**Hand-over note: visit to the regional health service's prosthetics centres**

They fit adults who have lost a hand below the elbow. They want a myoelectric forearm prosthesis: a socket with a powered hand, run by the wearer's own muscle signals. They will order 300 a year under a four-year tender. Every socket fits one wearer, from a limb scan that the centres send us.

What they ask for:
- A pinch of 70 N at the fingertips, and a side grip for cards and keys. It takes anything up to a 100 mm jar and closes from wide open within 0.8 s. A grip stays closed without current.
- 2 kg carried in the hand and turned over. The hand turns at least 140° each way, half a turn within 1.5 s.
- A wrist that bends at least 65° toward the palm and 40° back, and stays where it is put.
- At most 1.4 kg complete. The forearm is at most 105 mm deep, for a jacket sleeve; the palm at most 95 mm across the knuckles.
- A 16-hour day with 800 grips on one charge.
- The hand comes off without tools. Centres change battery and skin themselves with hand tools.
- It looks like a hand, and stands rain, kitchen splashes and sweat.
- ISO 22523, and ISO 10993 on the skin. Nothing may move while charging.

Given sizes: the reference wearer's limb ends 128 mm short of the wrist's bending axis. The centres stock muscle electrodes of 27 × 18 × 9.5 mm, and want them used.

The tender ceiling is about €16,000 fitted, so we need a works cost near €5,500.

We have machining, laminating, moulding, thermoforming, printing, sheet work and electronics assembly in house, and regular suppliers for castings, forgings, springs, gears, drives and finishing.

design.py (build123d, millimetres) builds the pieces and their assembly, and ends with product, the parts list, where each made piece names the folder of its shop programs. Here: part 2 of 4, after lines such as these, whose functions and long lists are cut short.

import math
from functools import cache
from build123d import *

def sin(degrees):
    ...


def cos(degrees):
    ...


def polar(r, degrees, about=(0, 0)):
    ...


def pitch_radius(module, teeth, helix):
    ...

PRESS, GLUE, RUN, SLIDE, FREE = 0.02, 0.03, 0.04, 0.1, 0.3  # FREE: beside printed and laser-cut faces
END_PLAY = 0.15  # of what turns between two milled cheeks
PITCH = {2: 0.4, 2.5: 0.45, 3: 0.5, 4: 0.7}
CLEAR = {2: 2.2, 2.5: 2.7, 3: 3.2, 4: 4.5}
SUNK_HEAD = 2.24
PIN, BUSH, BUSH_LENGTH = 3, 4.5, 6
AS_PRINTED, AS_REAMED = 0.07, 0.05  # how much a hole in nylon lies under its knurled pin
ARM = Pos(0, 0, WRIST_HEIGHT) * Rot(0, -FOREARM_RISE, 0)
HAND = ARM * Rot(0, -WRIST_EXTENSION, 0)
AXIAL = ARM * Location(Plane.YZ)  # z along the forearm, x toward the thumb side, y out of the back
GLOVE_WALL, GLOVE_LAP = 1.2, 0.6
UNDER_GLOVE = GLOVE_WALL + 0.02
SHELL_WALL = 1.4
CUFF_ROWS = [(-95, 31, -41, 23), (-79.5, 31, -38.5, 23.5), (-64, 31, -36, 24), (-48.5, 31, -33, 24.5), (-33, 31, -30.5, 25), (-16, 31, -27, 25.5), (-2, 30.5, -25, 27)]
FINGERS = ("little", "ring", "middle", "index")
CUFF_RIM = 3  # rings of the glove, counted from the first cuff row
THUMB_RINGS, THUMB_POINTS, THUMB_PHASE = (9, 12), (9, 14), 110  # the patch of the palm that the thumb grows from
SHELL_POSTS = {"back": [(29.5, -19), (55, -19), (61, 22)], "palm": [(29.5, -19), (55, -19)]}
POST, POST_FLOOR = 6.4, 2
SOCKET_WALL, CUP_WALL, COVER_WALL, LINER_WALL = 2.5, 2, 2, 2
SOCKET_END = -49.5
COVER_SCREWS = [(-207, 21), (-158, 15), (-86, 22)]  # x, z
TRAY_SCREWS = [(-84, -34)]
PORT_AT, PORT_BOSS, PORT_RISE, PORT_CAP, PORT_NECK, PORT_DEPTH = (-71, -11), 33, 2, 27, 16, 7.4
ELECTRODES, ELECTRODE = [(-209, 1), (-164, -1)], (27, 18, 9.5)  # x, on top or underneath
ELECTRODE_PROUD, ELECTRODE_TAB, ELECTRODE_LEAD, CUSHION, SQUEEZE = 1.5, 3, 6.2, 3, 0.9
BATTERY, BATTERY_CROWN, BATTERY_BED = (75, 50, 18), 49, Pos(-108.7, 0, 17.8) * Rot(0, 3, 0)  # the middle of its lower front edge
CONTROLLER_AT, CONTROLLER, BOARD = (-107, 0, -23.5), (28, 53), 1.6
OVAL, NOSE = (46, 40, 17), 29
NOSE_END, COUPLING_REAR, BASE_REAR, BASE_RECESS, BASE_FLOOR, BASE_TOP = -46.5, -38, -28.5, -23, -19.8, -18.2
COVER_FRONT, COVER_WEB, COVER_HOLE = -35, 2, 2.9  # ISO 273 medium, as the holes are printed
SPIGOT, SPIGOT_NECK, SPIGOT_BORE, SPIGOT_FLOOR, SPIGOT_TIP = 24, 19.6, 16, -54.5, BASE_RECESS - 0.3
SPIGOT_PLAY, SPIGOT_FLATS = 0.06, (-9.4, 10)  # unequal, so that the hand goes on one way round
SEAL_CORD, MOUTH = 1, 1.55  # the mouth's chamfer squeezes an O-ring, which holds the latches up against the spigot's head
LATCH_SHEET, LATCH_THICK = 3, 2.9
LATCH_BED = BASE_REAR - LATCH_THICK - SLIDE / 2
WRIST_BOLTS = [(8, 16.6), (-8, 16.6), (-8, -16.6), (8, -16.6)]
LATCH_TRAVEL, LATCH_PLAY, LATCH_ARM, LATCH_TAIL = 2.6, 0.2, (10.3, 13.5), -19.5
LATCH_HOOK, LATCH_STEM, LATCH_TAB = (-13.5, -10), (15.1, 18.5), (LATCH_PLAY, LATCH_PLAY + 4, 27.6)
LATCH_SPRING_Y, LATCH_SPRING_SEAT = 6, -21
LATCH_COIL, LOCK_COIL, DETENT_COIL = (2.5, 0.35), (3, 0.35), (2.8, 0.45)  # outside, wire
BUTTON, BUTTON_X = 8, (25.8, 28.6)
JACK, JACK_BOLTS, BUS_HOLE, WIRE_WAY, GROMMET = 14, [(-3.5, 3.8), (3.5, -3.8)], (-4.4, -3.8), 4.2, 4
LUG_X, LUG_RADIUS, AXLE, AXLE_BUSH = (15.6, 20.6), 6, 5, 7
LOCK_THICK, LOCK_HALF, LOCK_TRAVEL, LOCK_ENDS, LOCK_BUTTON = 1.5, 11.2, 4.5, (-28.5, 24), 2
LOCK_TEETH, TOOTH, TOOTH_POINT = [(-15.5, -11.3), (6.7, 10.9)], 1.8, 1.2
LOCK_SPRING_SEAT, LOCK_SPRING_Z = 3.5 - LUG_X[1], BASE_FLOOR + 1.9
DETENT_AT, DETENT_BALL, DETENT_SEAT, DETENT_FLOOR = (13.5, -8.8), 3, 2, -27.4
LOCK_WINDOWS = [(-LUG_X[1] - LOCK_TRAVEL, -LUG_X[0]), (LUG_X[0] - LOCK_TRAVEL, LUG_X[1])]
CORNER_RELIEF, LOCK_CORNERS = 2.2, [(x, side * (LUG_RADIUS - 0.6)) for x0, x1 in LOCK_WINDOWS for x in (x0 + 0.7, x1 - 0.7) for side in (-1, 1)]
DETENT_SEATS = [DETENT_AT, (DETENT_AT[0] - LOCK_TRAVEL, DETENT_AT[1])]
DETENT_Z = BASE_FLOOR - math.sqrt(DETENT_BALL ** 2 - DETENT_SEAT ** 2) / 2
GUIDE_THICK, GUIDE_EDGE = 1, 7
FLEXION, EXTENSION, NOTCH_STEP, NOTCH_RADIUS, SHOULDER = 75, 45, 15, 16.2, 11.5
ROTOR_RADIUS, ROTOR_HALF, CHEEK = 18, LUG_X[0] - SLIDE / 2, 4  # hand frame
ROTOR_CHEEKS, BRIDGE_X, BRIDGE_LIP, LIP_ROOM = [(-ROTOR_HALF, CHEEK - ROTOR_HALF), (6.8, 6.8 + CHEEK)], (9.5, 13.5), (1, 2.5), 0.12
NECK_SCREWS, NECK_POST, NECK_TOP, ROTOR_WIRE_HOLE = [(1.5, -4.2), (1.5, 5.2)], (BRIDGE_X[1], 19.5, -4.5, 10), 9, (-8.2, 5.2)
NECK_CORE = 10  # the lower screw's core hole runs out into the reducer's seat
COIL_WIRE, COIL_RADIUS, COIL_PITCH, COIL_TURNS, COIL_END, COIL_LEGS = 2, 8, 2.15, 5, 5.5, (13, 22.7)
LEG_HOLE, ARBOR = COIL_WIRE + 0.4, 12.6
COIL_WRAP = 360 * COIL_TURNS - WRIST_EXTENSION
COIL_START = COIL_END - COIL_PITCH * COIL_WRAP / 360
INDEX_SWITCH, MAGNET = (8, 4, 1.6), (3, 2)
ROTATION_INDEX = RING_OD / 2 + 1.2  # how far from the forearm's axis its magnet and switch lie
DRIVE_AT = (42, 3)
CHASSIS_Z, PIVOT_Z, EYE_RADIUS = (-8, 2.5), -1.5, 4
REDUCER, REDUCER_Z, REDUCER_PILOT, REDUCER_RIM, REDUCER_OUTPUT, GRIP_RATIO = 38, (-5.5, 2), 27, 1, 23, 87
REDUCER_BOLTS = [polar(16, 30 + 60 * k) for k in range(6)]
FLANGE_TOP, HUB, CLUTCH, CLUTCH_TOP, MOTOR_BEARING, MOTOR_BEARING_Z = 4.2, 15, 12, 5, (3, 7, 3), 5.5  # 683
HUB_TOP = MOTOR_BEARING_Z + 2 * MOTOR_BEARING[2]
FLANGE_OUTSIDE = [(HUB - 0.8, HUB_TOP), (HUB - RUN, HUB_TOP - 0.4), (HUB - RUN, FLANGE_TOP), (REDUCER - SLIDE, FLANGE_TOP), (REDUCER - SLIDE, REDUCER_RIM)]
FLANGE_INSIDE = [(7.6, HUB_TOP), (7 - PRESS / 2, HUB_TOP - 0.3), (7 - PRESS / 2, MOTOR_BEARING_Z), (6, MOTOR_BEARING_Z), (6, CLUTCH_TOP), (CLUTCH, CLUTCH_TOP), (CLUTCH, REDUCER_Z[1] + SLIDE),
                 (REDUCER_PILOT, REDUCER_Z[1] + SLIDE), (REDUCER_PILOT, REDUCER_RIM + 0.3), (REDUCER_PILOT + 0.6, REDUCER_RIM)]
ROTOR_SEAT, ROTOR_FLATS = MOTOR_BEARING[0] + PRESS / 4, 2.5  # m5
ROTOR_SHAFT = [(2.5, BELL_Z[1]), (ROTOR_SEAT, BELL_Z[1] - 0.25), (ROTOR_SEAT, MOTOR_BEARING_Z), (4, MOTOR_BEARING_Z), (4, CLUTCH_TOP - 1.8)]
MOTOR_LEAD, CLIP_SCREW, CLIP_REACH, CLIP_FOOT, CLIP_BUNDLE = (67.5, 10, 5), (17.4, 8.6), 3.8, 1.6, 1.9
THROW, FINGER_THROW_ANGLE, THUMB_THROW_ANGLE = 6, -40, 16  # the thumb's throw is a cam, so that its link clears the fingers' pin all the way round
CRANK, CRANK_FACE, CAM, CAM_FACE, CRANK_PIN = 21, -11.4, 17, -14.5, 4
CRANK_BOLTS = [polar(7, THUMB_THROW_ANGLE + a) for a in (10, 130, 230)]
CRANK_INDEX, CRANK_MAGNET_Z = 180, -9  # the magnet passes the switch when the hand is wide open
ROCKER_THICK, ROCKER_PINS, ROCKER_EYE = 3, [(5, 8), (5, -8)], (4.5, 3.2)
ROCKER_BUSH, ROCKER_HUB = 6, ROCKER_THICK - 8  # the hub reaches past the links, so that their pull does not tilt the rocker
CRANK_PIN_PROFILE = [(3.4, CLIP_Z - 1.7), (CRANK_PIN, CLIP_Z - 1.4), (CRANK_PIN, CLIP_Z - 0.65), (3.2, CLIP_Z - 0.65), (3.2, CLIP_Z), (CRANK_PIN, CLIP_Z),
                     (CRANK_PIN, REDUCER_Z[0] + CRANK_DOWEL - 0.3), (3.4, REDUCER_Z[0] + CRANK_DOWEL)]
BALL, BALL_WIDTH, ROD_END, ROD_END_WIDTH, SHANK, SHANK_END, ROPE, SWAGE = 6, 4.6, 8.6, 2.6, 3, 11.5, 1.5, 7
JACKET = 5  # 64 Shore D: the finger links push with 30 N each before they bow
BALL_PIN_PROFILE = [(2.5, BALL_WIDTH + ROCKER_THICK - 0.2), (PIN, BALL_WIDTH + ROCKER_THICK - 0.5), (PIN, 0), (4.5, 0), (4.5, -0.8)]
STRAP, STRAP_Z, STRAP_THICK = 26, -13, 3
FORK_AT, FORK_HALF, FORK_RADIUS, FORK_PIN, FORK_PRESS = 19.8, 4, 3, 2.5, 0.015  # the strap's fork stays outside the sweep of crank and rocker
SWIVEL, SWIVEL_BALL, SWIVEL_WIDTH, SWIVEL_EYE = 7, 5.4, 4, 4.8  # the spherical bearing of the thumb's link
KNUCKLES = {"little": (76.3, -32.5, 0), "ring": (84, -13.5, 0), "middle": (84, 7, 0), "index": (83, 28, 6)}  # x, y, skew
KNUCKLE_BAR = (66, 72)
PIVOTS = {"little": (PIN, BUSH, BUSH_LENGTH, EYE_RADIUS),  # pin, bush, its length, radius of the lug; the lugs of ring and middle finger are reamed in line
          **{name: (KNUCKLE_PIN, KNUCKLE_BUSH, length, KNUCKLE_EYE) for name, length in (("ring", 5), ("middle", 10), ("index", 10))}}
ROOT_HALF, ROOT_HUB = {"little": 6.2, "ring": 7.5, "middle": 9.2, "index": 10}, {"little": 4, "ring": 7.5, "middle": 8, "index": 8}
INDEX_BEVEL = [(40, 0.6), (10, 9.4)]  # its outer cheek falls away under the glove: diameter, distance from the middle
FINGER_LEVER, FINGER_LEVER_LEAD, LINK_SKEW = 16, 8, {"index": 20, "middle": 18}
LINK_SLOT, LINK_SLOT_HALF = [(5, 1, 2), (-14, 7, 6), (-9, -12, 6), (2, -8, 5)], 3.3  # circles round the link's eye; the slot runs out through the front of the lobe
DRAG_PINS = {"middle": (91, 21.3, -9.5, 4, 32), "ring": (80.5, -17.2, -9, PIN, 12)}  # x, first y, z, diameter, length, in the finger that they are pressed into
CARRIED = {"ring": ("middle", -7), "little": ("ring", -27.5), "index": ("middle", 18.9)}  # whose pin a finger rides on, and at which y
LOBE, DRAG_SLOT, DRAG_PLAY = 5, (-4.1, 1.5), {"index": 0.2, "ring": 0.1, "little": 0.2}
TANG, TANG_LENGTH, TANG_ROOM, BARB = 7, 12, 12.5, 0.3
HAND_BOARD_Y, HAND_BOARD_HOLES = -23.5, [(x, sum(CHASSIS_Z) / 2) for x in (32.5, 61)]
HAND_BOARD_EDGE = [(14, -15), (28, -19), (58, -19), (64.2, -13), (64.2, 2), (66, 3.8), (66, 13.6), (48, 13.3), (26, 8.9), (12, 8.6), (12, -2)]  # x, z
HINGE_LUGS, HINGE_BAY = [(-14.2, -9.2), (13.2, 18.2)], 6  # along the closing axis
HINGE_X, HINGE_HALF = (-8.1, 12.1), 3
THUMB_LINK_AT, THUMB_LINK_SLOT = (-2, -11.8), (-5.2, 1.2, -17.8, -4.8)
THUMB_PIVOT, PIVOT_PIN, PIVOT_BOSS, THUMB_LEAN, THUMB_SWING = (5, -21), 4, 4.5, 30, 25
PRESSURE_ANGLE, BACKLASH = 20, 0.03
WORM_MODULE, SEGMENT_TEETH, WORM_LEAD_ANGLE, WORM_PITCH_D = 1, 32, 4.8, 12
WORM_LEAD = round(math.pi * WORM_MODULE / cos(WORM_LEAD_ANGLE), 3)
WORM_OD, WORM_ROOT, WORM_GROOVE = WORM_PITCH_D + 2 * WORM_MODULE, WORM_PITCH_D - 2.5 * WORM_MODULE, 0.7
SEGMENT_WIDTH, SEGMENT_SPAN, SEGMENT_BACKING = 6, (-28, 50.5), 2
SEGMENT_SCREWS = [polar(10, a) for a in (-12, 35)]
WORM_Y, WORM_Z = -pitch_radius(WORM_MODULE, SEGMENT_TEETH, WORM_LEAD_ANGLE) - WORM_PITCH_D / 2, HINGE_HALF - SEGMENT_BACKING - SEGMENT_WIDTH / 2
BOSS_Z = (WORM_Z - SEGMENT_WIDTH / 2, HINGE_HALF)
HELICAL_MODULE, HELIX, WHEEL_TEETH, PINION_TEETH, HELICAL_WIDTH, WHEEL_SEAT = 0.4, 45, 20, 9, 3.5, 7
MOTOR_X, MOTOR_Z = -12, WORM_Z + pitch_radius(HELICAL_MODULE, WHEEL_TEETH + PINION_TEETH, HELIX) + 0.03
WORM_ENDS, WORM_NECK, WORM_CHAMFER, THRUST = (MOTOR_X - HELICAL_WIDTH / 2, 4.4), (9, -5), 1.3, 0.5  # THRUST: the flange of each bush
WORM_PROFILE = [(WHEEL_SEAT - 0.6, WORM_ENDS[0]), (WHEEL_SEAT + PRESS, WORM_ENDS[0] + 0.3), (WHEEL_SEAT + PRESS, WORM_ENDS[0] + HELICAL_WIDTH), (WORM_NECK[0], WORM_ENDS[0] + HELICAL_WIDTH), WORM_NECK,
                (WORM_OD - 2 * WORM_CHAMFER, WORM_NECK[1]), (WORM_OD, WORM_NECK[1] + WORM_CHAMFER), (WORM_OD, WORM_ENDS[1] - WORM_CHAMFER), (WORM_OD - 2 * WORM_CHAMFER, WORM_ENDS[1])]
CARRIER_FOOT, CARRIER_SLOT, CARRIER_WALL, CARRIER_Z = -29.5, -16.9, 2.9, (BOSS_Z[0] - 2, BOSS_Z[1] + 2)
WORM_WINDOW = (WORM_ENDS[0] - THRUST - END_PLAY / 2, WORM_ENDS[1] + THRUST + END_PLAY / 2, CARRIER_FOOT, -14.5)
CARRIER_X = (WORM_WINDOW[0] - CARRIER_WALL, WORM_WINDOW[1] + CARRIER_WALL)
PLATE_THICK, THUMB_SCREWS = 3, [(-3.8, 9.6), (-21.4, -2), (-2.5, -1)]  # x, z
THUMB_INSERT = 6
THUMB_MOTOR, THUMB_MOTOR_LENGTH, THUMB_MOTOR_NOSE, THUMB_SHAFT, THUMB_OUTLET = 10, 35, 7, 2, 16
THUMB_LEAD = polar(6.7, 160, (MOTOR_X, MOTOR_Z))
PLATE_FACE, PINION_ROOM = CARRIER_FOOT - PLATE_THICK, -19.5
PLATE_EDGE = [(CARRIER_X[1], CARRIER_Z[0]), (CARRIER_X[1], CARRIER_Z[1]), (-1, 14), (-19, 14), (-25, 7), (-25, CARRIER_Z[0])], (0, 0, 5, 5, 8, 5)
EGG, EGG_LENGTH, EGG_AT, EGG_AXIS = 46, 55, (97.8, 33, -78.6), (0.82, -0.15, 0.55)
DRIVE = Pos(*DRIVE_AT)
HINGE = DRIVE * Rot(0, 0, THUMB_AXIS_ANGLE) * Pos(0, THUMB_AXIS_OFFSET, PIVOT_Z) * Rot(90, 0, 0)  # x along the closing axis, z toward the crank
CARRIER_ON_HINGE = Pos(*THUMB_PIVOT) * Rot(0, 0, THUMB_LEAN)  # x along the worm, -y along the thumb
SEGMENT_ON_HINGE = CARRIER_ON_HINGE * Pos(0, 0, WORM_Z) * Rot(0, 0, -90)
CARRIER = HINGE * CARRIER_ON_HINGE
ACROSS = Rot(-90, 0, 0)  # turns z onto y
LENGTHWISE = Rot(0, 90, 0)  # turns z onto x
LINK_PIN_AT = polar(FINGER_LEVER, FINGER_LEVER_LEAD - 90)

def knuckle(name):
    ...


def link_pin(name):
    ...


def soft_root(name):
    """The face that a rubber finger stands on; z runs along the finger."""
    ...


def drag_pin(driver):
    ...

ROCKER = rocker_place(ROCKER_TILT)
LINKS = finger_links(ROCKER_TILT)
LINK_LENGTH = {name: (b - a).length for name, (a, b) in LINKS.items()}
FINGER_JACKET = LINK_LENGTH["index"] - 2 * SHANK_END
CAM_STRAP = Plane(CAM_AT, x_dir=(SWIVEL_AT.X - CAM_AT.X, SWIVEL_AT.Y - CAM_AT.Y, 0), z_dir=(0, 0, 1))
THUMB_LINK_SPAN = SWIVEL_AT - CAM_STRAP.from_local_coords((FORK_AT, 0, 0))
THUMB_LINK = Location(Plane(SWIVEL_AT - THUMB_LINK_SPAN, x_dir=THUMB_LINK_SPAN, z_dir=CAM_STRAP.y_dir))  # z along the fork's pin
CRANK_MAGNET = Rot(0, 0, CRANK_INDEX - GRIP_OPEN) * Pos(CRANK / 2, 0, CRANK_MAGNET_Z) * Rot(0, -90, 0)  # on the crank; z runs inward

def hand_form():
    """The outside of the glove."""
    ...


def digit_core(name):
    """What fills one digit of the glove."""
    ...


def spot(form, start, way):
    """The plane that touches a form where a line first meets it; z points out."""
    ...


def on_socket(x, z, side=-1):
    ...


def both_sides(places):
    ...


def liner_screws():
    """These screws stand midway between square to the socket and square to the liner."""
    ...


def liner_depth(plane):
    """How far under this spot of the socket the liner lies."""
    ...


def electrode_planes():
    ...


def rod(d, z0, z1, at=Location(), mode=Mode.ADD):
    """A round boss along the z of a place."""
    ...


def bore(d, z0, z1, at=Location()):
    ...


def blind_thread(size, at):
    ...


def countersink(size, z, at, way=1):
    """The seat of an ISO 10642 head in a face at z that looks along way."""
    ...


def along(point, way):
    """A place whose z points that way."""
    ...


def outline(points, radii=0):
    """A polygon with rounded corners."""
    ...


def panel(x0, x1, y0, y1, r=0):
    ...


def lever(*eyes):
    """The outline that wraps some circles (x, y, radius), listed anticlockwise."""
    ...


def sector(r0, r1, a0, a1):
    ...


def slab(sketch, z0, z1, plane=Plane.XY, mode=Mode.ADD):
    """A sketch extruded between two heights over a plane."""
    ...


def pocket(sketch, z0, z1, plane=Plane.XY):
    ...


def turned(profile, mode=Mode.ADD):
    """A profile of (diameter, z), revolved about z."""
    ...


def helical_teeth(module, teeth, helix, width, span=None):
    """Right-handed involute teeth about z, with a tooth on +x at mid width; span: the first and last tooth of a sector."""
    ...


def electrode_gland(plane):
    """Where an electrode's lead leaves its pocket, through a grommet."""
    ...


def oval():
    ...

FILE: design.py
def make_coupling_body():
    back, tab, side = LATCH_HOOK[0] - LATCH_TRAVEL, LATCH_TAB[1] + LATCH_PLAY, LATCH_COIL[0] / 2 + 0.7
    rail, wall = LATCH_ARM[0] - LATCH_PLAY, LATCH_ARM[1] + LATCH_PLAY
    guide = outline([(back, 0), (OVAL[0], 0), (OVAL[0], tab), (LATCH_STEM[1], tab), (LATCH_STEM[1], wall), (-OVAL[0], wall), (-OVAL[0], rail), (back, rail), (back, LATCH_SPRING_Y + side),
                     (LATCH_SPRING_SEAT, LATCH_SPRING_Y + side), (LATCH_SPRING_SEAT, LATCH_SPRING_Y - side), (back, LATCH_SPRING_Y - side)], (0, 0, 0, 0.9, 3, 0, 0, 0.9, 0, 0.8, 0.8, 0))
    with BuildPart() as p:
        slab(oval(), COUPLING_REAR, BASE_REAR)
        turned([(SPIGOT, COUPLING_REAR), (SPIGOT, NOSE_END + MOUTH), (SPIGOT + 2 * MOUTH, NOSE_END), (NOSE, NOSE_END), (NOSE, COUPLING_REAR)])
        with BuildSketch(Plane.XY.offset(COUPLING_REAR)):
            Circle(SPIGOT / 2)
            add(panel(-SPIGOT, SPIGOT, *SPIGOT_FLATS), mode=Mode.INTERSECT)
        extrude(amount=BASE_REAR - COUPLING_REAR, mode=Mode.SUBTRACT)
        for turn in (0, 180):
            pocket(Rot(0, 0, turn) * guide, LATCH_BED, BASE_REAR)
        for at in WRIST_BOLTS:
            bore(2.5, COUPLING_REAR, BASE_REAR, Pos(*at))
    return p.part


def latch_blank(thick):
    """Its tab and its tail each run in a slot."""
    (back, catch), (inner, outer), (low, high, end), (arm, top) = LATCH_HOOK, LATCH_STEM, LATCH_TAB, LATCH_ARM
    with BuildPart() as p:
        slab(outline([(back, low), (catch, low), (catch, arm), (inner, arm), (inner, low), (end, low), (end, high), (outer, high), (outer, top), (LATCH_TAIL, top), (LATCH_TAIL, arm), (back, arm)],
                     (0, 0, 2.1, 2.1, 0, 0, 0, 0.8, 3.2, 1, 1, 0.8)), 0, thick)
    return p.part


def make_release_latch():
    return latch_blank(LATCH_THICK)


def make_release_button():
    with BuildPart() as p:
        rod(BUTTON, *BUTTON_X)
        fillet(p.edges().sort_by(Axis.Z)[-1], 1.2)
        half = (LATCH_TAB[1] - LATCH_TAB[0] + FREE) / 2
        pocket(panel(-(LATCH_THICK + FREE) / 2, (LATCH_THICK + FREE) / 2, -half, half), BUTTON_X[0], LATCH_TAB[2])
    return p.part


def make_wrist_cover():
    def cone(depth):
        return Solid.make_loft([Wire([Edge.make_ellipse(half - depth, (high - low) / 2 - depth, Plane((0, (low + high) / 2, z)))]) for z, half, low, high in CUFF_ROWS[CUFF_RIM:CUFF_RIM + 2]])
    with BuildPart() as web:
        add(cone(UNDER_GLOVE + SHELL_WALL / 2))
        rod(80, COUPLING_REAR - COVER_WEB, COUPLING_REAR, mode=Mode.INTERSECT)
    rim, index = CUFF_ROWS[CUFF_RIM][0], Pos(ROTATION_INDEX, 0)
    with BuildPart() as p:
        add(cone(UNDER_GLOVE))
        add(cone(UNDER_GLOVE + SHELL_WALL), mode=Mode.SUBTRACT)
        bore(80, COVER_FRONT, 0)
        add(web.part)
        rod(9.4, rim, COUPLING_REAR, index)
        bore(MAGNET[0] + FREE, rim, rim + MAGNET[1], index)
        bore(NOSE + 2 * FREE, rim, COUPLING_REAR)
        for at in WRIST_BOLTS:
            bore(COVER_HOLE, COUPLING_REAR - COVER_WEB, COUPLING_REAR, Pos(*at))
    return p.part


# ================================================================ flexing wrist
def make_wrist_base():
    with BuildPart() as p:
        slab(oval(), BASE_REAR, BASE_TOP)
        pocket(panel(-OVAL[0], OVAL[0], -LOCK_HALF - SLIDE, LOCK_HALF + SLIDE), BASE_FLOOR, BASE_TOP)
        for side in (-1, 1):
            slab(panel(-LUG_RADIUS, LUG_RADIUS, BASE_FLOOR, 0), side * LUG_X[0], side * LUG_X[1], Plane.YZ)
            rod(2 * LUG_RADIUS, side * LUG_X[0], side * LUG_X[1], Plane.YZ)
        bore(AXLE - PRESS, -OVAL[0], OVAL[0], Plane.YZ)
        bore(SPIGOT + 1, BASE_REAR, BASE_RECESS)
        bore(WIRE_WAY, BASE_REAR, BASE_TOP, Pos(*BUS_HOLE))
        bore(LEG_HOLE, BASE_REAR, BASE_TOP, Pos(COIL_END, COIL_RADIUS))
        bore(DETENT_BALL + SLIDE, DETENT_FLOOR, BASE_TOP, Pos(*DETENT_AT))
        bore(LOCK_COIL[0] + FREE, -LUG_X[1], LOCK_SPRING_SEAT, Pos(0, 0, LOCK_SPRING_Z) * LENGTHWISE)
        for at in JACK_BOLTS:
            bore(CLEAR[2], BASE_REAR, BASE_TOP, Pos(*at))
            countersink(2, BASE_FLOOR, Pos(*at))
        for at in WRIST_BOLTS:
            bore(CLEAR[2.5], BASE_REAR, BASE_TOP, Pos(*at))
    return p.part


def make_lock_plate():
    (near, far), lug = LOCK_ENDS, LUG_RADIUS + SLIDE
    with BuildPart() as p:
        slab(outline([(near, -5), (near + 4, -LOCK_HALF), (far - 3, -LOCK_HALF), (far, -5), (far, 5), (far - 3, LOCK_HALF), (near + 4, LOCK_HALF), (near, 5)]), 0, LOCK_THICK)
        for x0, x1 in LOCK_TEETH:  # pointed, to find their notches
            flank = [(x0, 0.15), (x0 + TOOTH_POINT, (TOOTH - RUN) / 2), (x1, (TOOTH - RUN) / 2)]
            slab(outline(flank + [(x, -y) for x, y in flank[::-1]]), 0, -NOTCH_RADIUS - BASE_FLOOR)
        for x0, x1 in ((near, near + LOCK_BUTTON), (far - LOCK_BUTTON, far)):
            slab(panel(x0, x1, -5, 5), 0, -NOTCH_RADIUS - BASE_FLOOR)
        for x0, x1 in LOCK_WINDOWS:  # the lugs end the travel
            pocket(panel(x0, x1, -lug, lug), 0, LOCK_THICK)
        pocket(panel(near + LOCK_BUTTON, -LUG_X[1], -2.8, 2.8, 1.1), 0, LOCK_THICK)  # the spring's room
        for at in LOCK_CORNERS:
            bore(CORNER_RELIEF, 0, LOCK_THICK, Pos(*at))
        for (x, y), half in ((BUS_HOLE, WIRE_WAY / 2 + 0.2), ((COIL_END, COIL_RADIUS), LEG_HOLE / 2 + 0.2)):
            pocket(panel(x - LOCK_TRAVEL - half, x + half, y - half, y + half, 1.1), 0, LOCK_THICK)
        for at in DETENT_SEATS:
            bore(DETENT_SEAT, 0, LOCK_THICK, Pos(*at))
    return p.part


def make_lock_guide():
    with BuildPart() as p:
        with BuildSketch() as s:
            add(oval())
            add(panel(-OVAL[0], OVAL[0], GUIDE_EDGE, OVAL[1]), mode=Mode.INTERSECT)
            fillet(s.vertices().group_by(Axis.Y)[0], 1)
            add(panel(COIL_END - LEG_HOLE, COIL_END + LEG_HOLE, 0, COIL_RADIUS + LEG_HOLE, 1), mode=Mode.SUBTRACT)
            with Locations(*WRIST_BOLTS[:2]):
                Circle(CLEAR[2.5] / 2, mode=Mode.SUBTRACT)
        extrude(amount=GUIDE_THICK)
    return p.part


def make_wrist_rotor():
    stop = lambda angle, z: tuple(Vector(BASE_TOP + GUIDE_THICK, z).rotate(Axis.Z, angle))[:2]  # two shoulders land on the lock guides
    (near, gap_near), (gap_far, far) = ROTOR_CHEEKS
    front, low, top = BRIDGE_X[1] + BRIDGE_LIP[0], CHASSIS_Z[0] - BRIDGE_LIP[1], NECK_TOP + BRIDGE_LIP[1]
    with BuildPart() as p:
        with BuildSketch(Plane.XZ.offset(-far)):
            Circle(ROTOR_RADIUS)
            add(panel(BRIDGE_X[0], 25, -25, 25), mode=Mode.SUBTRACT)
            add(outline([(front, top), polar(ROTOR_RADIUS + 1, 65), stop(-EXTENSION, SHOULDER), stop(-EXTENSION, 2), stop(FLEXION, -2), stop(FLEXION, -SHOULDER), (front, low)]))
            with PolarLocations(NOTCH_RADIUS + 2, (FLEXION + EXTENSION) // NOTCH_STEP + 1, 180 - EXTENSION, FLEXION + EXTENSION, endpoint=True):
                SlotCenterToCenter(4, TOOTH, mode=Mode.SUBTRACT)
        extrude(amount=far - near)
        rod(10, far, ROTOR_HALF, ACROSS)
        pocket(panel(-25, BRIDGE_X[0], gap_near, gap_far), -25, 25)
        pocket(panel(BRIDGE_X[1], 25, -25, 25), CHASSIS_Z[0] - LIP_ROOM, NECK_TOP + LIP_ROOM)  # two lips lead the chassis onto its seat
        bore(AXLE_BUSH, -20, 20, ACROSS)
        bore(WIRE_WAY, *BRIDGE_X, Plane.YZ.location * Pos(*ROTOR_WIRE_HOLE))
        bore(LEG_HOLE, BRIDGE_X[0], front, Plane.YZ.location * Pos(COIL_START, COIL_RADIUS))
        for at in NECK_SCREWS:
            bore(CLEAR[4], *BRIDGE_X, Plane.YZ.location * Pos(*at))
            countersink(4, BRIDGE_X[0], Plane.YZ.location * Pos(*at), -1)
    return p.part


def centring_spring_path():
    """From the leg in the rotor, round the axle, to the leg in the base."""
    coil = [Vector(-COIL_RADIUS * sin(a), COIL_START + COIL_PITCH * a / 360, COIL_RADIUS * cos(a)) for a in (*range(0, COIL_WRAP, 45), COIL_WRAP)]
    return coil[0] + Vector(COIL_LEGS[0], 0, 0), coil, coil[-1] - Vector(cos(COIL_WRAP), 0, sin(COIL_WRAP)) * COIL_LEGS[1]


def make_centring_spring():
    start, coil, end = centring_spring_path()
    with BuildPart() as p:
        with BuildLine() as wire:
            Line(start, coil[0])
            Spline(*coil, tangents=[(-1, 0, 0), (end - coil[-1]).normalized()], tangent_scalars=(1, 1))
            Line(coil[-1], end)
        with BuildSketch(Plane(start, z_dir=(-1, 0, 0))):
            Circle(COIL_WIRE / 2)
        sweep(path=wire.wire())
    return p.part


def make_spring_arbor():
    with BuildPart() as p:
        rod(ARBOR, COIL_START - COIL_WIRE / 2, ROTOR_CHEEKS[1][0] - FREE)
        chamfer(p.edges().filter_by(GeomType.CIRCLE), 0.5)
        bore(AXLE + FREE, -ROTOR_HALF, ROTOR_HALF)
    return p.part


def coil_spring(outside, wire, length):
    with BuildPart() as p:
        rod(outside, 0, length)
        bore(outside - 2 * wire, 0, length)
    return p.part


def make_latch_spring():
    return coil_spring(*LATCH_COIL, LATCH_HOOK[0] - LATCH_SPRING_SEAT)


def make_lock_spring():
    """It drives the teeth into the next notch; only the detent holds them out."""
    return coil_spring(*LOCK_COIL, LOCK_SPRING_SEAT - LOCK_ENDS[0] - LOCK_BUTTON)


def make_detent_spring():
    return coil_spring(*DETENT_COIL, round(DETENT_Z - DETENT_FLOOR - 1.2, 1))


# ================================================================ chassis and main drive
def chassis_lugs():
    """Each lug's place (z along its pin, x toward its round end), half width, length to the body, radius and bore."""
    return ([(knuckle(name) * ACROSS, width / 2, KNUCKLES[name][0] - KNUCKLE_BAR[1] + 1.5, eye, bush) for name, (_, bush, width, eye) in PIVOTS.items()]
            + [(HINGE * Pos((s0 + s1) / 2, 0, 0) * LENGTHWISE, (s1 - s0) / 2, HINGE_BAY + 1, EYE_RADIUS, BUSH) for s0, s1 in HINGE_LUGS])


def chassis_blind_threads():
    return ([(4, along((BRIDGE_X[1], *at), (1, 0, 0))) for at in NECK_SCREWS] + [(2, along((x, HAND_BOARD_Y, z), (0, 1, 0))) for x, z in HAND_BOARD_HOLES]
            + [(2, Pos(*CLIP_SCREW, CHASSIS_Z[0]))])


def make_chassis():
    (low, top), (rear, front), (near, far) = CHASSIS_Z, KNUCKLE_BAR, (HINGE_LUGS[0][0], HINGE_LUGS[1][1])
    bay = lambda s, u: tuple((HINGE * Pos(s, 0, u)).position)[:2]
    little = KNUCKLES["little"][1] - BUSH_LENGTH / 2
    with BuildPart() as p:
        with BuildSketch(Plane.XY.offset(low)):
            add(outline([(BRIDGE_X[1], -12), (24.5, -12), (24.5, HAND_BOARD_Y), (rear, HAND_BOARD_Y), (rear, -31), (front - 2, little), (front, little), (front, 33), (rear, 33),
                         bay(far, 11), bay(far, HINGE_BAY), bay(near, HINGE_BAY), bay(near, 8.5), (BRIDGE_X[1], 12)], (0, 3.2, 0, 1.7, 2, 0, 0, 0, 4, 3.2, 0, 0, 1.3, 0)))
            for x0, x1 in ((20, HAND_BOARD_HOLES[0][0] - 2.5), (HAND_BOARD_HOLES[0][0] + 2.5, HAND_BOARD_HOLES[1][0] - 2.5)):  # the board lies on two pads
                add(panel(x0, x1, HAND_BOARD_Y - 5, HAND_BOARD_Y + 1.5, 2), mode=Mode.SUBTRACT)
        extrude(amount=top - low)
        slab(panel(*NECK_POST), top, NECK_TOP)
        for place, half, length, eye, bush in chassis_lugs():
            slab(panel(-length, 0, -eye, eye), -half, half, Plane(place))
            rod(2 * eye, -half, half, place)
            bore(bush, -half, half, place)
        bore(REDUCER, REDUCER_Z[0], top, DRIVE)
        bore(REDUCER_OUTPUT + 1, low, top, DRIVE)
        for at in REDUCER_BOLTS:
            bore(CLEAR[2], low, REDUCER_Z[0], DRIVE * Pos(*at))
            countersink(2, low, DRIVE * Pos(*at), -1)
        for at in SHELL_POSTS["back"]:
            bore(2, low, top, Pos(*at))
        for size, place in chassis_blind_threads():
            blind_thread(size, place)
        bore(4 - PITCH[4], 0, NECK_CORE, along((BRIDGE_X[1], *NECK_SCREWS[0]), (1, 0, 0)))
    return p.part


def make_motor_flange():
    with BuildPart() as p:
        turned(FLANGE_OUTSIDE + FLANGE_INSIDE[::-1])
        for at in REDUCER_BOLTS:
            bore(2, REDUCER_RIM, FLANGE_TOP, Pos(*at))
    return p.part


def turned_pin(profile):
    with BuildPart() as p:
        turned([(0, profile[0][1]), *profile, (0, profile[-1][1])])
    return p.part


def make_rotor_shaft():
    with BuildPart() as p:
        add(turned_pin(ROTOR_SHAFT))
        for side in (-1, 1):  # the flats slip into the backstop's driver
            pocket(panel(-3, 3, side * (ROTOR_FLATS - RUN) / 2, side * 3), ROTOR_SHAFT[-1][1], CLUTCH_TOP)
    return p.part


def make_crank_pin():
    return turned_pin(CRANK_PIN_PROFILE)


def make_ball_pin():
    return turned_pin(BALL_PIN_PROFILE)


def make_crank_disc():
    with BuildPart() as p:
        rod(CRANK, CRANK_FACE, REDUCER_Z[0])
        rod(CAM - RUN, CAM_FACE, CRANK_FACE, Pos(*polar(THROW, THUMB_THROW_ANGLE)))
        bore(CRANK_PIN - PRESS / 2, CAM_FACE, REDUCER_Z[0], Pos(*polar(THROW, FINGER_THROW_ANGLE)))
        bore(PIN, CAM_FACE, REDUCER_Z[0])  # on the reducer's pilot
        bore(MAGNET[0] + SLIDE, 0, MAGNET[1] + SLIDE, CRANK_MAGNET)
        for at, face in zip(CRANK_BOLTS, (CAM_FACE, CRANK_FACE, CRANK_FACE)):
            bore(CLEAR[2.5], face, REDUCER_Z[0], Pos(*at))
            countersink(2.5, face, Pos(*at), -1)
    return p.part


def make_rocker():
    with BuildPart() as p:
        slab(lever((0, 0, ROCKER_EYE[0]), *((*pin, ROCKER_EYE[1]) for pin in ROCKER_PINS[::-1])), 0, ROCKER_THICK)
        rod(2 * ROCKER_EYE[0], ROCKER_HUB, 0)
        bore(ROCKER_BUSH, ROCKER_HUB, ROCKER_THICK)
        for pin in ROCKER_PINS:
            bore(PIN - PRESS, 0, ROCKER_THICK, Pos(*pin))
    return p.part


def make_cam_strap():
    pin = Pos(FORK_AT, 0) * ACROSS
    with BuildPart() as p:
        with BuildSketch() as s:
            Circle(STRAP / 2)
            add(panel(0, FORK_AT, -FORK_HALF, FORK_HALF))
            fillet(s.vertices().filter_by_position(Axis.X, 1, STRAP / 2), 4.2)
            Circle(CAM / 2, mode=Mode.SUBTRACT)
        extrude(amount=STRAP_THICK / 2, both=True)
        slab(panel(FORK_AT - FORK_RADIUS, FORK_AT, -FORK_HALF, FORK_HALF), -FORK_RADIUS, FORK_RADIUS)
        rod(2 * FORK_RADIUS, -FORK_HALF, FORK_HALF, pin)
        pocket(panel(FORK_AT - FORK_RADIUS - 1.5, 2 * FORK_AT, -(STRAP_THICK + END_PLAY) / 2, (STRAP_THICK + END_PLAY) / 2, 1.3), -FORK_RADIUS, FORK_RADIUS)
        bore(FORK_PIN + RUN, -FORK_HALF, FORK_HALF, pin)
    return p.part


def make_thumb_link():
    length = THUMB_LINK_SPAN.length
    with BuildPart() as p:
        slab(lever((0, 0, FORK_RADIUS), (length, 0, SWIVEL_EYE)), -STRAP_THICK / 2, STRAP_THICK / 2)
        bore(FORK_PIN - FORK_PRESS, -STRAP_THICK, STRAP_THICK)
        bore(SWIVEL - PRESS / 2, -STRAP_THICK, STRAP_THICK, Pos(length, 0))
    return p.part


def make_finger_link_jacket():
    with BuildPart() as p:
        rod(JACKET, 0, FINGER_JACKET)
        bore(ROPE, 0, FINGER_JACKET)
    return p.part


def make_cable_clip():
    with BuildPart() as p:
        slab(outline([(-2.5, 0), (CLIP_REACH + 2, 0), (CLIP_REACH + 2, 3), (2, 3), (2, CLIP_FOOT), (-2.5, CLIP_FOOT)], (0, 0, 1.5, 1, 0, 0)), -2.5, 2.5, Plane.XZ)
        pocket(panel(CLIP_REACH - CLIP_BUNDLE / 2, CLIP_REACH + CLIP_BUNDLE / 2, -1, CLIP_BUNDLE, 0.9), -2.5, 2.5, Plane.XZ)
        bore(2.4, 0, CLIP_FOOT)
    return p.part


def make_hand_board():
    with BuildPart() as p:
        slab(outline(HAND_BOARD_EDGE), 0, BOARD)
        for at in HAND_BOARD_HOLES:
            bore(CLEAR[2], 0, BOARD, Pos(*at))
    return p.part

# ================================================================ fingers
def drag_way(name):
    """The line in which a drag pin slides in the finger that it carries."""
    x, _, z, _, _ = DRAG_PINS[CARRIED[name][0]]
    return Vector(0, 1, 0).rotate(Axis.Z, KNUCKLES[name][2] / 2) if name == "index" else Vector(x - KNUCKLES[name][0], 0, z - PIVOT_Z).normalized()


def finger(name):
    """One curved piece, forked over its lug, or the root of a rubber finger."""
    (pin, _, width, eye), side, half = PIVOTS[name], Plane(knuckle(name) * Location(Plane.XZ)), ROOT_HALF[name]
    with BuildPart() as p:
        if name in LINK_SKEW:
            slab(lever((0, 0, ROOT_HUB[name]), (8, -7, LOBE), (8, 0, 3)), -half, half, side)
            if name == "index":
                add(knuckle(name) * ACROSS * turned_pin([(INDEX_BEVEL[0][0], -half - 1), *INDEX_BEVEL]), mode=Mode.INTERSECT)
            add(digit_core(name))
            slab(lever((0, 0, ROOT_HUB[name] - 0.5), (*LINK_PIN_AT, LOBE)), -7.5, 7.5, side)
            pocket(lever(*LINK_SLOT), -LINK_SLOT_HALF, LINK_SLOT_HALF, Plane(link_pin(name) * Location(Plane.XZ)))
            bore(PIN - AS_PRINTED, -14, 14, link_pin(name) * ACROSS)
        else:
            add(digit_core(name))
            bore(200, 0, 100, soft_root(name))
            add(soft_root(name) * turned_pin([(TANG + 2 * BARB * barb, z) for z, barb in zip((0, 4, 4, 8, 8, TANG_LENGTH), (0.1, 0.1, 1, 0.1, 1, -1))]))
            rod(2 * ROOT_HUB[name], -half, half, side)
        if name in CARRIED:
            (x, _, z, d, _), drag = DRAG_PINS[CARRIED[name][0]], drag_pin(CARRIED[name][0])
            if name == "index":  # the two axes cross, so the pin only slides and leans in its hole
                rod(d + 4.4, -2.5, 4, drag)
                bore(d + DRAG_PLAY[name], -1.5, 6, drag)
            else:
                slab(lever((0, 0, eye - FREE), (x - KNUCKLES[name][0], z - PIVOT_Z, LOBE - 0.5)), -half, 0, side)
                if name == "ring":
                    bore(d + DRAG_PLAY[name], 0, 50, drag)
                else:
                    pocket(lever(*((end, 0, (d + DRAG_PLAY[name]) / 2) for end in DRAG_SLOT)), -12, 12, Plane((x, KNUCKLES[name][1], z), x_dir=drag_way(name), z_dir=(0, 1, 0)))
        if name in DRAG_PINS:
            x, _, z, d, length = DRAG_PINS[name]
            if name not in LINK_SKEW:
                slab(lever((0, 0, eye), (x - KNUCKLES[name][0], z - PIVOT_Z, LOBE - 1.4)), 0, half, side)
                rod(d + 4, 0, 8.4, drag_pin(name))
            bore(d - AS_PRINTED, -1, length, drag_pin(name))
        pocket(lever((0, 0, eye + 0.6), (-20, 7, eye + 1), (-17, -14, eye + 1)), -width / 2 - FREE, width / 2 + FREE, side)
        bore(pin - AS_PRINTED, -12, 12, side)
    return p.part


def rubber_finger(name):
    """80 Shore A: it follows the middle finger, and gives way to what it meets"""
    with BuildPart() as p:
        add(digit_core(name))
        bore(200, -100, 0, soft_root(name))
        bore(TANG, 0, TANG_ROOM, soft_root(name))
    return p.part


def make_index_finger():
    return finger("index")


def make_middle_finger():
    return finger("middle")


def make_ring_finger_root():
    return finger("ring")


def make_little_finger_root():
    return finger("little")


def make_ring_finger():
    return rubber_finger("ring")


def make_little_finger():
    return rubber_finger("little")


# ================================================================ thumb
def make_thumb_hinge():
    """The opposed thumb leans on the heel, so that the pinch goes past the worm."""
    x0, x1 = HINGE_X
    heel = [tuple((CARRIER_ON_HINGE * Pos(x, CARRIER_SLOT)).position)[:2] for x in (CARRIER_X[0], WORM_WINDOW[0])]
    with BuildPart() as p:
        with BuildSketch():
            add(outline([(x0, HINGE_HALF), (x0, THUMB_PIVOT[1]), *heel, (THUMB_PIVOT[0] - PIVOT_BOSS - 3, THUMB_PIVOT[1]), (x1, THUMB_PIVOT[1]), (x1, HINGE_HALF)], (0, 10, 0, 0, 1.3, 0, 0)))
            add(panel(*THUMB_LINK_SLOT, 1.3), mode=Mode.SUBTRACT)
        extrude(amount=HINGE_HALF, both=True)
        rod(2 * PIVOT_BOSS, *BOSS_Z, Pos(*THUMB_PIVOT))
        slab(sector(3, 14, -90 - THUMB_LEAN, 90 - THUMB_LEAN), SEGMENT_WIDTH / 2, HINGE_HALF - WORM_Z, Plane(SEGMENT_ON_HINGE))
        pocket(outline([(x0, 0), (x0, THUMB_PIVOT[1]), heel[0], (x0 - 5, heel[0][1]), (x0 - 5, 0)], (0, 10, 0, 0, 0)), *BOSS_Z)
        bore(PIVOT_PIN - PRESS, *BOSS_Z, Pos(*THUMB_PIVOT))
        for y in (0, THUMB_LINK_AT[1]):
            bore(PIN - PRESS, x0, x1, Pos(0, y) * LENGTHWISE)
        for at in SEGMENT_SCREWS:
            bore(CLEAR[2.5], 0, SEGMENT_WIDTH, SEGMENT_ON_HINGE * Pos(*at))
            countersink(2.5, HINGE_HALF - WORM_Z, SEGMENT_ON_HINGE * Pos(*at))
    return p.part


def segment_blank():
    with BuildPart() as p:
        slab(sector(PIVOT_BOSS + 0.8, pitch_radius(WORM_MODULE, SEGMENT_TEETH, WORM_LEAD_ANGLE) + WORM_MODULE, *SEGMENT_SPAN), -SEGMENT_WIDTH / 2, SEGMENT_WIDTH / 2)
    return p.part


def make_toothed_segment():
    """Screwed to its hinge, so that the hob can run round it"""
    with BuildPart() as p:
        add(helical_teeth(WORM_MODULE, SEGMENT_TEETH, WORM_LEAD_ANGLE, SEGMENT_WIDTH, (-3, 5)))
        slab(sector(PIVOT_BOSS + 0.8, 20, *SEGMENT_SPAN), -SEGMENT_WIDTH, SEGMENT_WIDTH, mode=Mode.INTERSECT)
        for at in SEGMENT_SCREWS:
            bore(2.5, -SEGMENT_WIDTH, SEGMENT_WIDTH, Pos(*at))
    return p.part


def make_thumb_carrier():
    """A fork that straddles the segment, on a plate for motor and thumb."""
    (x0, x1), brow, plate = CARRIER_X, WORM_WINDOW[3], Plane.XZ.offset(-CARRIER_FOOT)
    with BuildPart() as p:
        with BuildSketch(Plane.XY.offset(CARRIER_Z[0])):
            add(lever((0, 0, PIVOT_BOSS), (x0 + 4, brow, 4), (x1 - 4, brow, 4)))
            add(panel(x0, x1, CARRIER_FOOT, brow))
            add(panel(*WORM_WINDOW, 2.1), mode=Mode.SUBTRACT)
            Circle((PIVOT_PIN + RUN) / 2, mode=Mode.SUBTRACT)
        extrude(amount=CARRIER_Z[1] - CARRIER_Z[0])
        slab(outline(*PLATE_EDGE), 0, PLATE_THICK, plate)
        pocket(outline([(x1 - 2.5, PLATE_FACE), (x1, PLATE_FACE), (x1, PLATE_FACE + 2.5)]), -20, 20)
        pocket(panel(-20, 20, CARRIER_SLOT, 6), BOSS_Z[0] - SLIDE / 2, BOSS_Z[1] + SLIDE / 2)
        bore(PIN - PRESS, x0, x1, Pos(0, WORM_Y, WORM_Z) * LENGTHWISE)
        bore(WIRE_WAY, 0, PLATE_THICK, plate.location * Pos(*THUMB_LEAD))
        bore(THUMB_MOTOR_NOSE, CARRIER_FOOT - PINION_ROOM, PLATE_THICK, plate.location * Pos(MOTOR_X, MOTOR_Z))
        for at in THUMB_SCREWS:
            bore(CLEAR[3], 0, PLATE_THICK, plate.location * Pos(*at))
            countersink(3, 0, plate.location * Pos(*at), -1)
    return p.part


def make_worm():
    """It runs on a fixed axle, on two flanged bushes, and carries the helical wheel on its tail."""
    flare = WORM_GROOVE / 2 + (WORM_OD + 0.2 - WORM_ROOT) / 2 * math.tan(math.radians(PRESSURE_ANGLE))
    with BuildPart() as groove:
        section = Plane.XZ * outline([(WORM_ROOT / 2, -WORM_GROOVE / 2), (WORM_OD / 2 + 0.1, -flare), (WORM_OD / 2 + 0.1, flare), (WORM_ROOT / 2, WORM_GROOVE / 2)])
        sweep(section, Edge.make_helix(WORM_LEAD, WORM_LEAD, WORM_ROOT / 2), is_frenet=True)
    with BuildPart() as p:
        add(Rot(0, 0, 37) * turned_pin(WORM_PROFILE))
        for turn in range(-3, 3):
            add(Pos(0, 0, turn * WORM_LEAD) * groove.part, mode=Mode.SUBTRACT, clean=False)
        bore(BUSH, *WORM_ENDS)
    return p.part


def helical_gear(teeth, shaft):
    with BuildPart() as p:
        add(helical_teeth(HELICAL_MODULE, teeth, HELIX, HELICAL_WIDTH))
        bore(shaft, -HELICAL_WIDTH, HELICAL_WIDTH)
    return p.part


def make_helical_wheel():
    return helical_gear(WHEEL_TEETH, WHEEL_SEAT)


def make_helical_pinion():
    return helical_gear(PINION_TEETH, THUMB_SHAFT)


def make_thumb():
    foot = Plane(CARRIER * Location(Plane.XZ)).offset(-PLATE_FACE)
    with BuildPart() as p:
        add(digit_core("thumb"))
        bore(120, -50, 0, foot)
        bore(THUMB_MOTOR + 2 * FREE, 0, THUMB_MOTOR_LENGTH + 0.5, foot.location * Pos(MOTOR_X, MOTOR_Z))
        bore(WIRE_WAY + FREE, 0, THUMB_OUTLET + 4, foot.location * Pos(*THUMB_LEAD))
        for at in THUMB_SCREWS:
            bore(4, 0, THUMB_INSERT + 1, foot.location * Pos(*at))
    return p.part


# ================================================================ shells and glove
def hand_shell(name, test, face, way):
    wall = hand_form().layers((lambda zone, row, k: zone in ("cuff lap", "palm", "fingers lap") and test(row, k), UNDER_GLOVE, UNDER_GLOVE + SHELL_WALL))
    with BuildPart() as p:
        add(wall)
        for at in SHELL_POSTS[name]:
            crown = spot(wall, (*at, 60 * way), (0, 0, -way)).offset(-SHELL_WALL / 2)
            add(Solid.make_cylinder(POST / 2, 40, Plane((*at, face), z_dir=(0, 0, way))).split(crown, Keep.BOTTOM))
            bore(4.3, face + way * POST_FLOOR, 60 * way, Pos(*at))
            bore(2.4, face, 60 * way, Pos(*at))
    return p.part


def make_back_shell():
    return hand_shell("back", lambda row, k: k < THUMB_POINTS[0] or k == 19, CHASSIS_Z[1], 1)


def make_palm_shell():
    return hand_shell("palm", lambda row, k: row >= THUMB_RINGS[0] and THUMB_POINTS[1] <= k < 19 and (row < THUMB_RINGS[1] or k > 14), CHASSIS_Z[0], -1)


def glove_plies(section):
    """The outer and the inner half of a section's wall: the palm runs on under its three neighbours."""
    return [(lambda zone, row, k: zone.startswith(section), 0, GLOVE_LAP),
            (lambda zone, row, k: zone == section or section == "palm" and zone.endswith("lap"), GLOVE_LAP, GLOVE_WALL)]


def glove(section):
    """Four sections are vulcanised into one skin over flush half laps 7 to 12 wide; those of cuff and fingers lie on the shells, where the skin does not stretch"""
    with BuildPart() as p:
        add(hand_form().layers(*glove_plies(section)), clean=False)
    return p.part


def make_glove_cuff():
    return glove("cuff")


def make_glove_palm():
    return glove("palm")


def make_glove_fingers():
    return glove("fingers")


def make_glove_thumb():
    return glove("thumb")


# ================================================================ bought parts
@cache
def make_screw(standard, d, length):
    head, high, key = {"ISO4762": (1.9 * d, d, 0.75 * d), "ISO7380": (round(1.9 * d - 0.01, 1), 0.55 * d, 0.62 * d), "ISO10642": (SUNK_HEAD * d, 0, 0.62 * d)}[standard]
    with BuildPart() as p:
        with BuildSketch(Plane.XZ):
            with BuildLine():
                shank = [(0, high), (0, -length), (0.38 * d, -length), (d / 2, 0.12 * d - length)]
                if standard == "ISO7380":
                    Polyline((0.39 * d, high), *shank, (d / 2, 0), (head / 2, 0), (head / 2, 0.15 * high))
                    RadiusArc((0.39 * d, high), (head / 2, 0.15 * high), head / 2)
                elif standard == "ISO4762":
                    Polyline(*shank, (d / 2, 0), (head / 2, 0), (head / 2, high), close=True)
                else:
                    Polyline(*shank, (d / 2, (d - head) / 2), (head / 2, 0), close=True)
            make_face()
        revolve(axis=Axis.Z)
        with BuildSketch(Plane.XY.offset(high)):
            RegularPolygon(key / 2, 6, major_radius=False)
        extrude(amount=-0.42 * d, mode=Mode.SUBTRACT)
    return p.part


@cache
def make_dowel(d, length):
    return turned_pin([(0.8 * d, 0), (d, 0.1 * d), (d, length - 0.1 * d), (0.8 * d, length)])


def make_sleeve(inside, outside, z0, z1):
    """A bush, insert or plain ring."""
    with BuildPart() as p:
        rod(outside, z0, z1)
        bore(inside, z0, z1)
    return p.part


def make_bearing_rings(inside, outside, width):
    split, edge = inside + 0.32 * (outside - inside), 0.3 if inside > 10 else 0.15
    with BuildPart() as inner:
        turned([(inside + 2 * edge, 0), (split, 0), (split, width), (inside + 2 * edge, width), (inside, width - edge), (inside, edge)])
    with BuildPart() as outer:
        land = outside - 0.32 * (outside - inside)
        turned([(land, 0), (outside - 2 * edge, 0), (outside, edge), (outside, width - edge), (outside - 2 * edge, width), (land, width), (land, width - 0.3),
                (split + 0.06, width - 0.3), (split + 0.06, 0.3), (land, 0.3)])
    return inner.part, outer.part


def make_round_unit(profile, *drillings):
    """The outside of a round bought part; each drilling is (places, diameter, from, to)."""
    with BuildPart() as p:
        turned(profile)
        for places, d, z0, z1 in drillings:
            for at in places:
                bore(d, z0, z1, Pos(*at))
    return p.part


def make_grip_stator():
    x, y = MOTOR_LEAD[0] - DRIVE_AT[0], MOTOR_LEAD[1] - DRIVE_AT[1]
    with BuildPart() as p:
        turned([(HUB, FLANGE_TOP), (41, FLANGE_TOP), (41, FLANGE_TOP + 0.7), (36, FLANGE_TOP + 0.7), (36, HUB_TOP + 0.4), (HUB, HUB_TOP + 0.4)])
        slab(panel(15, x + 2.5, y, y + 5), FLANGE_TOP, FLANGE_TOP + 0.7)  # the Hall board's tab and the lead's outlet
        slab(panel(x - 2.5, x + 2.5, y, y + 5), FLANGE_TOP - 1, FLANGE_TOP + 3)
        for at in REDUCER_BOLTS:  # room for the screws' tips
            bore(3, FLANGE_TOP, FLANGE_TOP + 0.7, Pos(*at))
    return p.part


def make_rod_end():
    with BuildPart() as p:
        rod(ROD_END, -ROD_END_WIDTH / 2, ROD_END_WIDTH / 2)
        rod(SHANK, BALL / 2 + 0.6, SHANK_END, LENGTHWISE)
        Sphere((BALL + RUN) / 2, mode=Mode.SUBTRACT)
        bore(ROPE, SHANK_END - SWAGE, SHANK_END, LENGTHWISE)
    return p.part


def make_ball(d, width=None):
    with BuildPart() as p:
        Sphere(d / 2)
        if width:
            rod(2 * d, -width / 2, width / 2, mode=Mode.INTERSECT)
            bore(PIN, -d, d)
    return p.part


def make_swivel_ring():
    with BuildPart() as p:
        rod(SWIVEL, -ROD_END_WIDTH / 2, ROD_END_WIDTH / 2)
        Sphere((SWIVEL_BALL + RUN) / 2, mode=Mode.SUBTRACT)
    return p.part


def make_backstop_driver():
    """Its two claws unseat the rollers, which are left undrawn, and then take the cam along."""
    with BuildPart() as p:
        rod(CLUTCH - 3, REDUCER_Z[1], CLUTCH_TOP - 0.2)
        pocket(panel(-CLUTCH, CLUTCH, -2.9, 2.9), REDUCER_Z[1], ROTOR_SHAFT[-1][1])
        pocket(panel(-2.1, 2.1, -ROTOR_FLATS / 2, ROTOR_FLATS / 2), REDUCER_Z[1], CLUTCH_TOP)
    return p.part


def make_reducer_input(foot):
    """It ends in the backstop's cam: turned from the fingers' side, it wedges the rollers in the ring."""
    with BuildPart() as p:
        rod(10, foot, REDUCER_Z[1] - SLIDE)
        slab(panel(-3.6, 3.6, -2.5, 2.5), foot, ROTOR_SHAFT[-1][1] - 0.2)
    return p.part


def make_index_switch():
    length, width, thick = INDEX_SWITCH
    with BuildPart() as p:
        slab(panel(0, length, -width / 2, width / 2, 0.5), 0, thick)
    return p.part


def make_seal():
    with BuildPart() as p:
        Torus((SPIGOT + SEAL_CORD) / 2, SEAL_CORD / 2)
    return p.part


def make_e_clip():
    with BuildPart() as p:
        rod(7, 0, 0.6)
        bore(3.2, 0, 0.6)
        pocket(outline([(0, -1.3), (4, -1.5), (4, 1.5), (0, 1.3)]), 0, 0.6)
    return p.part


def make_thumb_motor():
    with BuildPart() as p:
        rod(THUMB_MOTOR, 0, THUMB_MOTOR_LENGTH)
        rod(THUMB_MOTOR_NOSE - GLUE, 0.2 - PLATE_THICK, 0)
        rod(3.6, THUMB_OUTLET, THUMB_OUTLET + 3, Pos(THUMB_LEAD[0] - MOTOR_X, THUMB_LEAD[1] - MOTOR_Z))  # the lead's outlet
        bore(THUMB_SHAFT + 0.08, -PLATE_THICK, 10)
    return p.part


def electrode_outline(tight=0):
    x, y = ELECTRODE[0] / 2 - tight, ELECTRODE[1] / 2 - tight
    return panel(-x, x, -y, y, 3 - tight)


def make_electrode():
    face, reach = 0.5 - ELECTRODE_PROUD, ELECTRODE[0] / 2 + ELECTRODE_TAB
    with BuildPart() as p:
        slab(electrode_outline(), face, ELECTRODE[2] - ELECTRODE_PROUD)
        fillet(p.edges().group_by(Axis.Z)[-1], 1.5)
        slab(panel(-reach, reach, -5, 5, 1), LINER_WALL, LINER_WALL + 1.2)  # two tabs lie behind the liner
        for x in (-9, 0, 9):  # three titanium contacts
            slab(panel(x - 2, x + 2, -6, 6, 1), -ELECTRODE_PROUD, face)
    return p.part


def make_battery():
    length, width, height = BATTERY
    with BuildPart() as p:
        with BuildSketch(Plane.YZ.offset(-length)) as s:
            with Locations((0, height - BATTERY_CROWN)):
                Circle(BATTERY_CROWN)
            add(panel(-width / 2, width / 2, 0, 60), mode=Mode.INTERSECT)
            fillet(s.vertices(), 3)
        extrude(amount=length)
    return p.part


def make_charging_port():
    with BuildPart() as p:
        turned([(0, -PORT_DEPTH), (PORT_NECK, -PORT_DEPTH), (PORT_NECK, 0), (PORT_CAP, 0), (PORT_CAP, 5), (19, 5), (18, 4.2), (4, 4.2), (3, 5), (0, 5)])
        fillet(p.edges().filter_by(GeomType.CIRCLE).group_by(Axis.Z)[-1].sort_by(SortBy.RADIUS)[-1], 2.5)
    return p.part


def make_egg():
    blunt = EGG_LENGTH * 0.47
    with BuildPart() as p:
        with BuildSketch(Plane.XZ):
            with BuildLine():
                for end in (-blunt, EGG_LENGTH - blunt):
                    Bezier((EGG / 2, 0), (EGG / 2, 0.55 * end), (0.55 * EGG / 2, end), (0, end))
                Line((0, -blunt), (0, EGG_LENGTH - blunt))
            make_face()
        revolve(axis=Axis.Z)
    return p.part


# ================================================================ assembly
if __name__ == "__main__":
    FLIP = Rot(180, 0, 0)
    up = lambda z: Pos(0, 0, z)
    drive, hinge, carrier, rocker = HAND * DRIVE, HAND * HINGE, HAND * CARRIER, HAND * ROCKER
    segment = hinge * SEGMENT_ON_HINGE
    worm = carrier * Pos(0, WORM_Y, WORM_Z) * Location(Plane.YZ)
    motor_plate = carrier * Location(Plane.XZ) * up(-CARRIER_FOOT)
    thumb_motor = motor_plate * Pos(MOTOR_X, MOTOR_Z, PLATE_THICK)
    hand_board = HAND * Location(Plane.XZ) * up(-HAND_BOARD_Y)
    clip = HAND * Pos(*CLIP_SCREW, CHASSIS_Z[0]) * FLIP
    grommets = [HAND * along((BRIDGE_X[0], *ROTOR_WIRE_HOLE), (1, 0, 0)), motor_plate * Pos(*THUMB_LEAD, PLATE_THICK) * FLIP, AXIAL * Pos(*BUS_HOLE, BASE_FLOOR + LOCK_THICK - GROMMET),
                *(ARM * electrode_gland(plane) for plane in electrode_planes())]
    switches = [drive * Rot(0, 0, CRANK_INDEX) * Pos(REDUCER_OUTPUT / 2 + 0.5, 0, CHASSIS_Z[0]) * FLIP, ARM * Pos(SOCKET_END, ROTATION_INDEX + INDEX_SWITCH[2] / 2) * Rot(90, 0, 180)]
    magnets = [drive * CRANK_MAGNET * up(SLIDE), AXIAL * Pos(ROTATION_INDEX, 0, CUFF_ROWS[CUFF_RIM][0])]
    lock_spring = AXIAL * Pos(LOCK_ENDS[0] + LOCK_BUTTON, 0, LOCK_SPRING_Z) * LENGTHWISE
    controller = ARM * Pos(*CONTROLLER_AT)
    port = ARM * on_socket(*PORT_AT).location * up(PORT_RISE)
    electrodes = [ARM * plane.location for plane in electrode_planes()]
    latches = [AXIAL * Rot(0, 0, turn) * up(BASE_REAR - LATCH_THICK - SLIDE / 2) for turn in (0, 180)]
    link = {name: HAND * Location(Plane(a, x_dir=b - a, z_dir=(b - a).cross(Vector(0, 0, 1)).cross(b - a))) for name, (a, b) in LINKS.items()}
    far_eye = {name: link[name] * Pos(LINK_LENGTH[name], 0, 0) * Rot(90, 0, 180) for name in link}
    strap, thumb_link = HAND * Location(CAM_STRAP), HAND * THUMB_LINK
    pivots = {name: HAND * knuckle(name) * ACROSS for name in FINGERS}
    light_pivots = [pivots["little"], *(hinge * LENGTHWISE * up(x) * turn * up(BUSH_LENGTH / 2 + SLIDE) for x, turn in zip(HINGE_X, (FLIP, up(0))))]
    link_pins = [HAND * link_pin("index") * ACROSS, HAND * link_pin("middle") * ACROSS * FLIP, hinge * Pos(*THUMB_LINK_AT) * LENGTHWISE * FLIP]
    drag_pins = {name: HAND * drag_pin(name) for name in DRAG_PINS}
    axles = [ARM * ACROSS * up(LUG_X[1] - 24), ARM * ACROSS * FLIP * up(LUG_X[1] - 10)]
    socket_inserts = [ARM * plane.location for plane in both_sides(COVER_SCREWS)] + [ARM * plane.location * up(-SOCKET_WALL - 0.7) for plane in both_sides(TRAY_SCREWS)]
    liner_nuts = [ARM * plane.location * up(-liner_depth(plane) - LINER_WALL) for plane in liner_screws()]
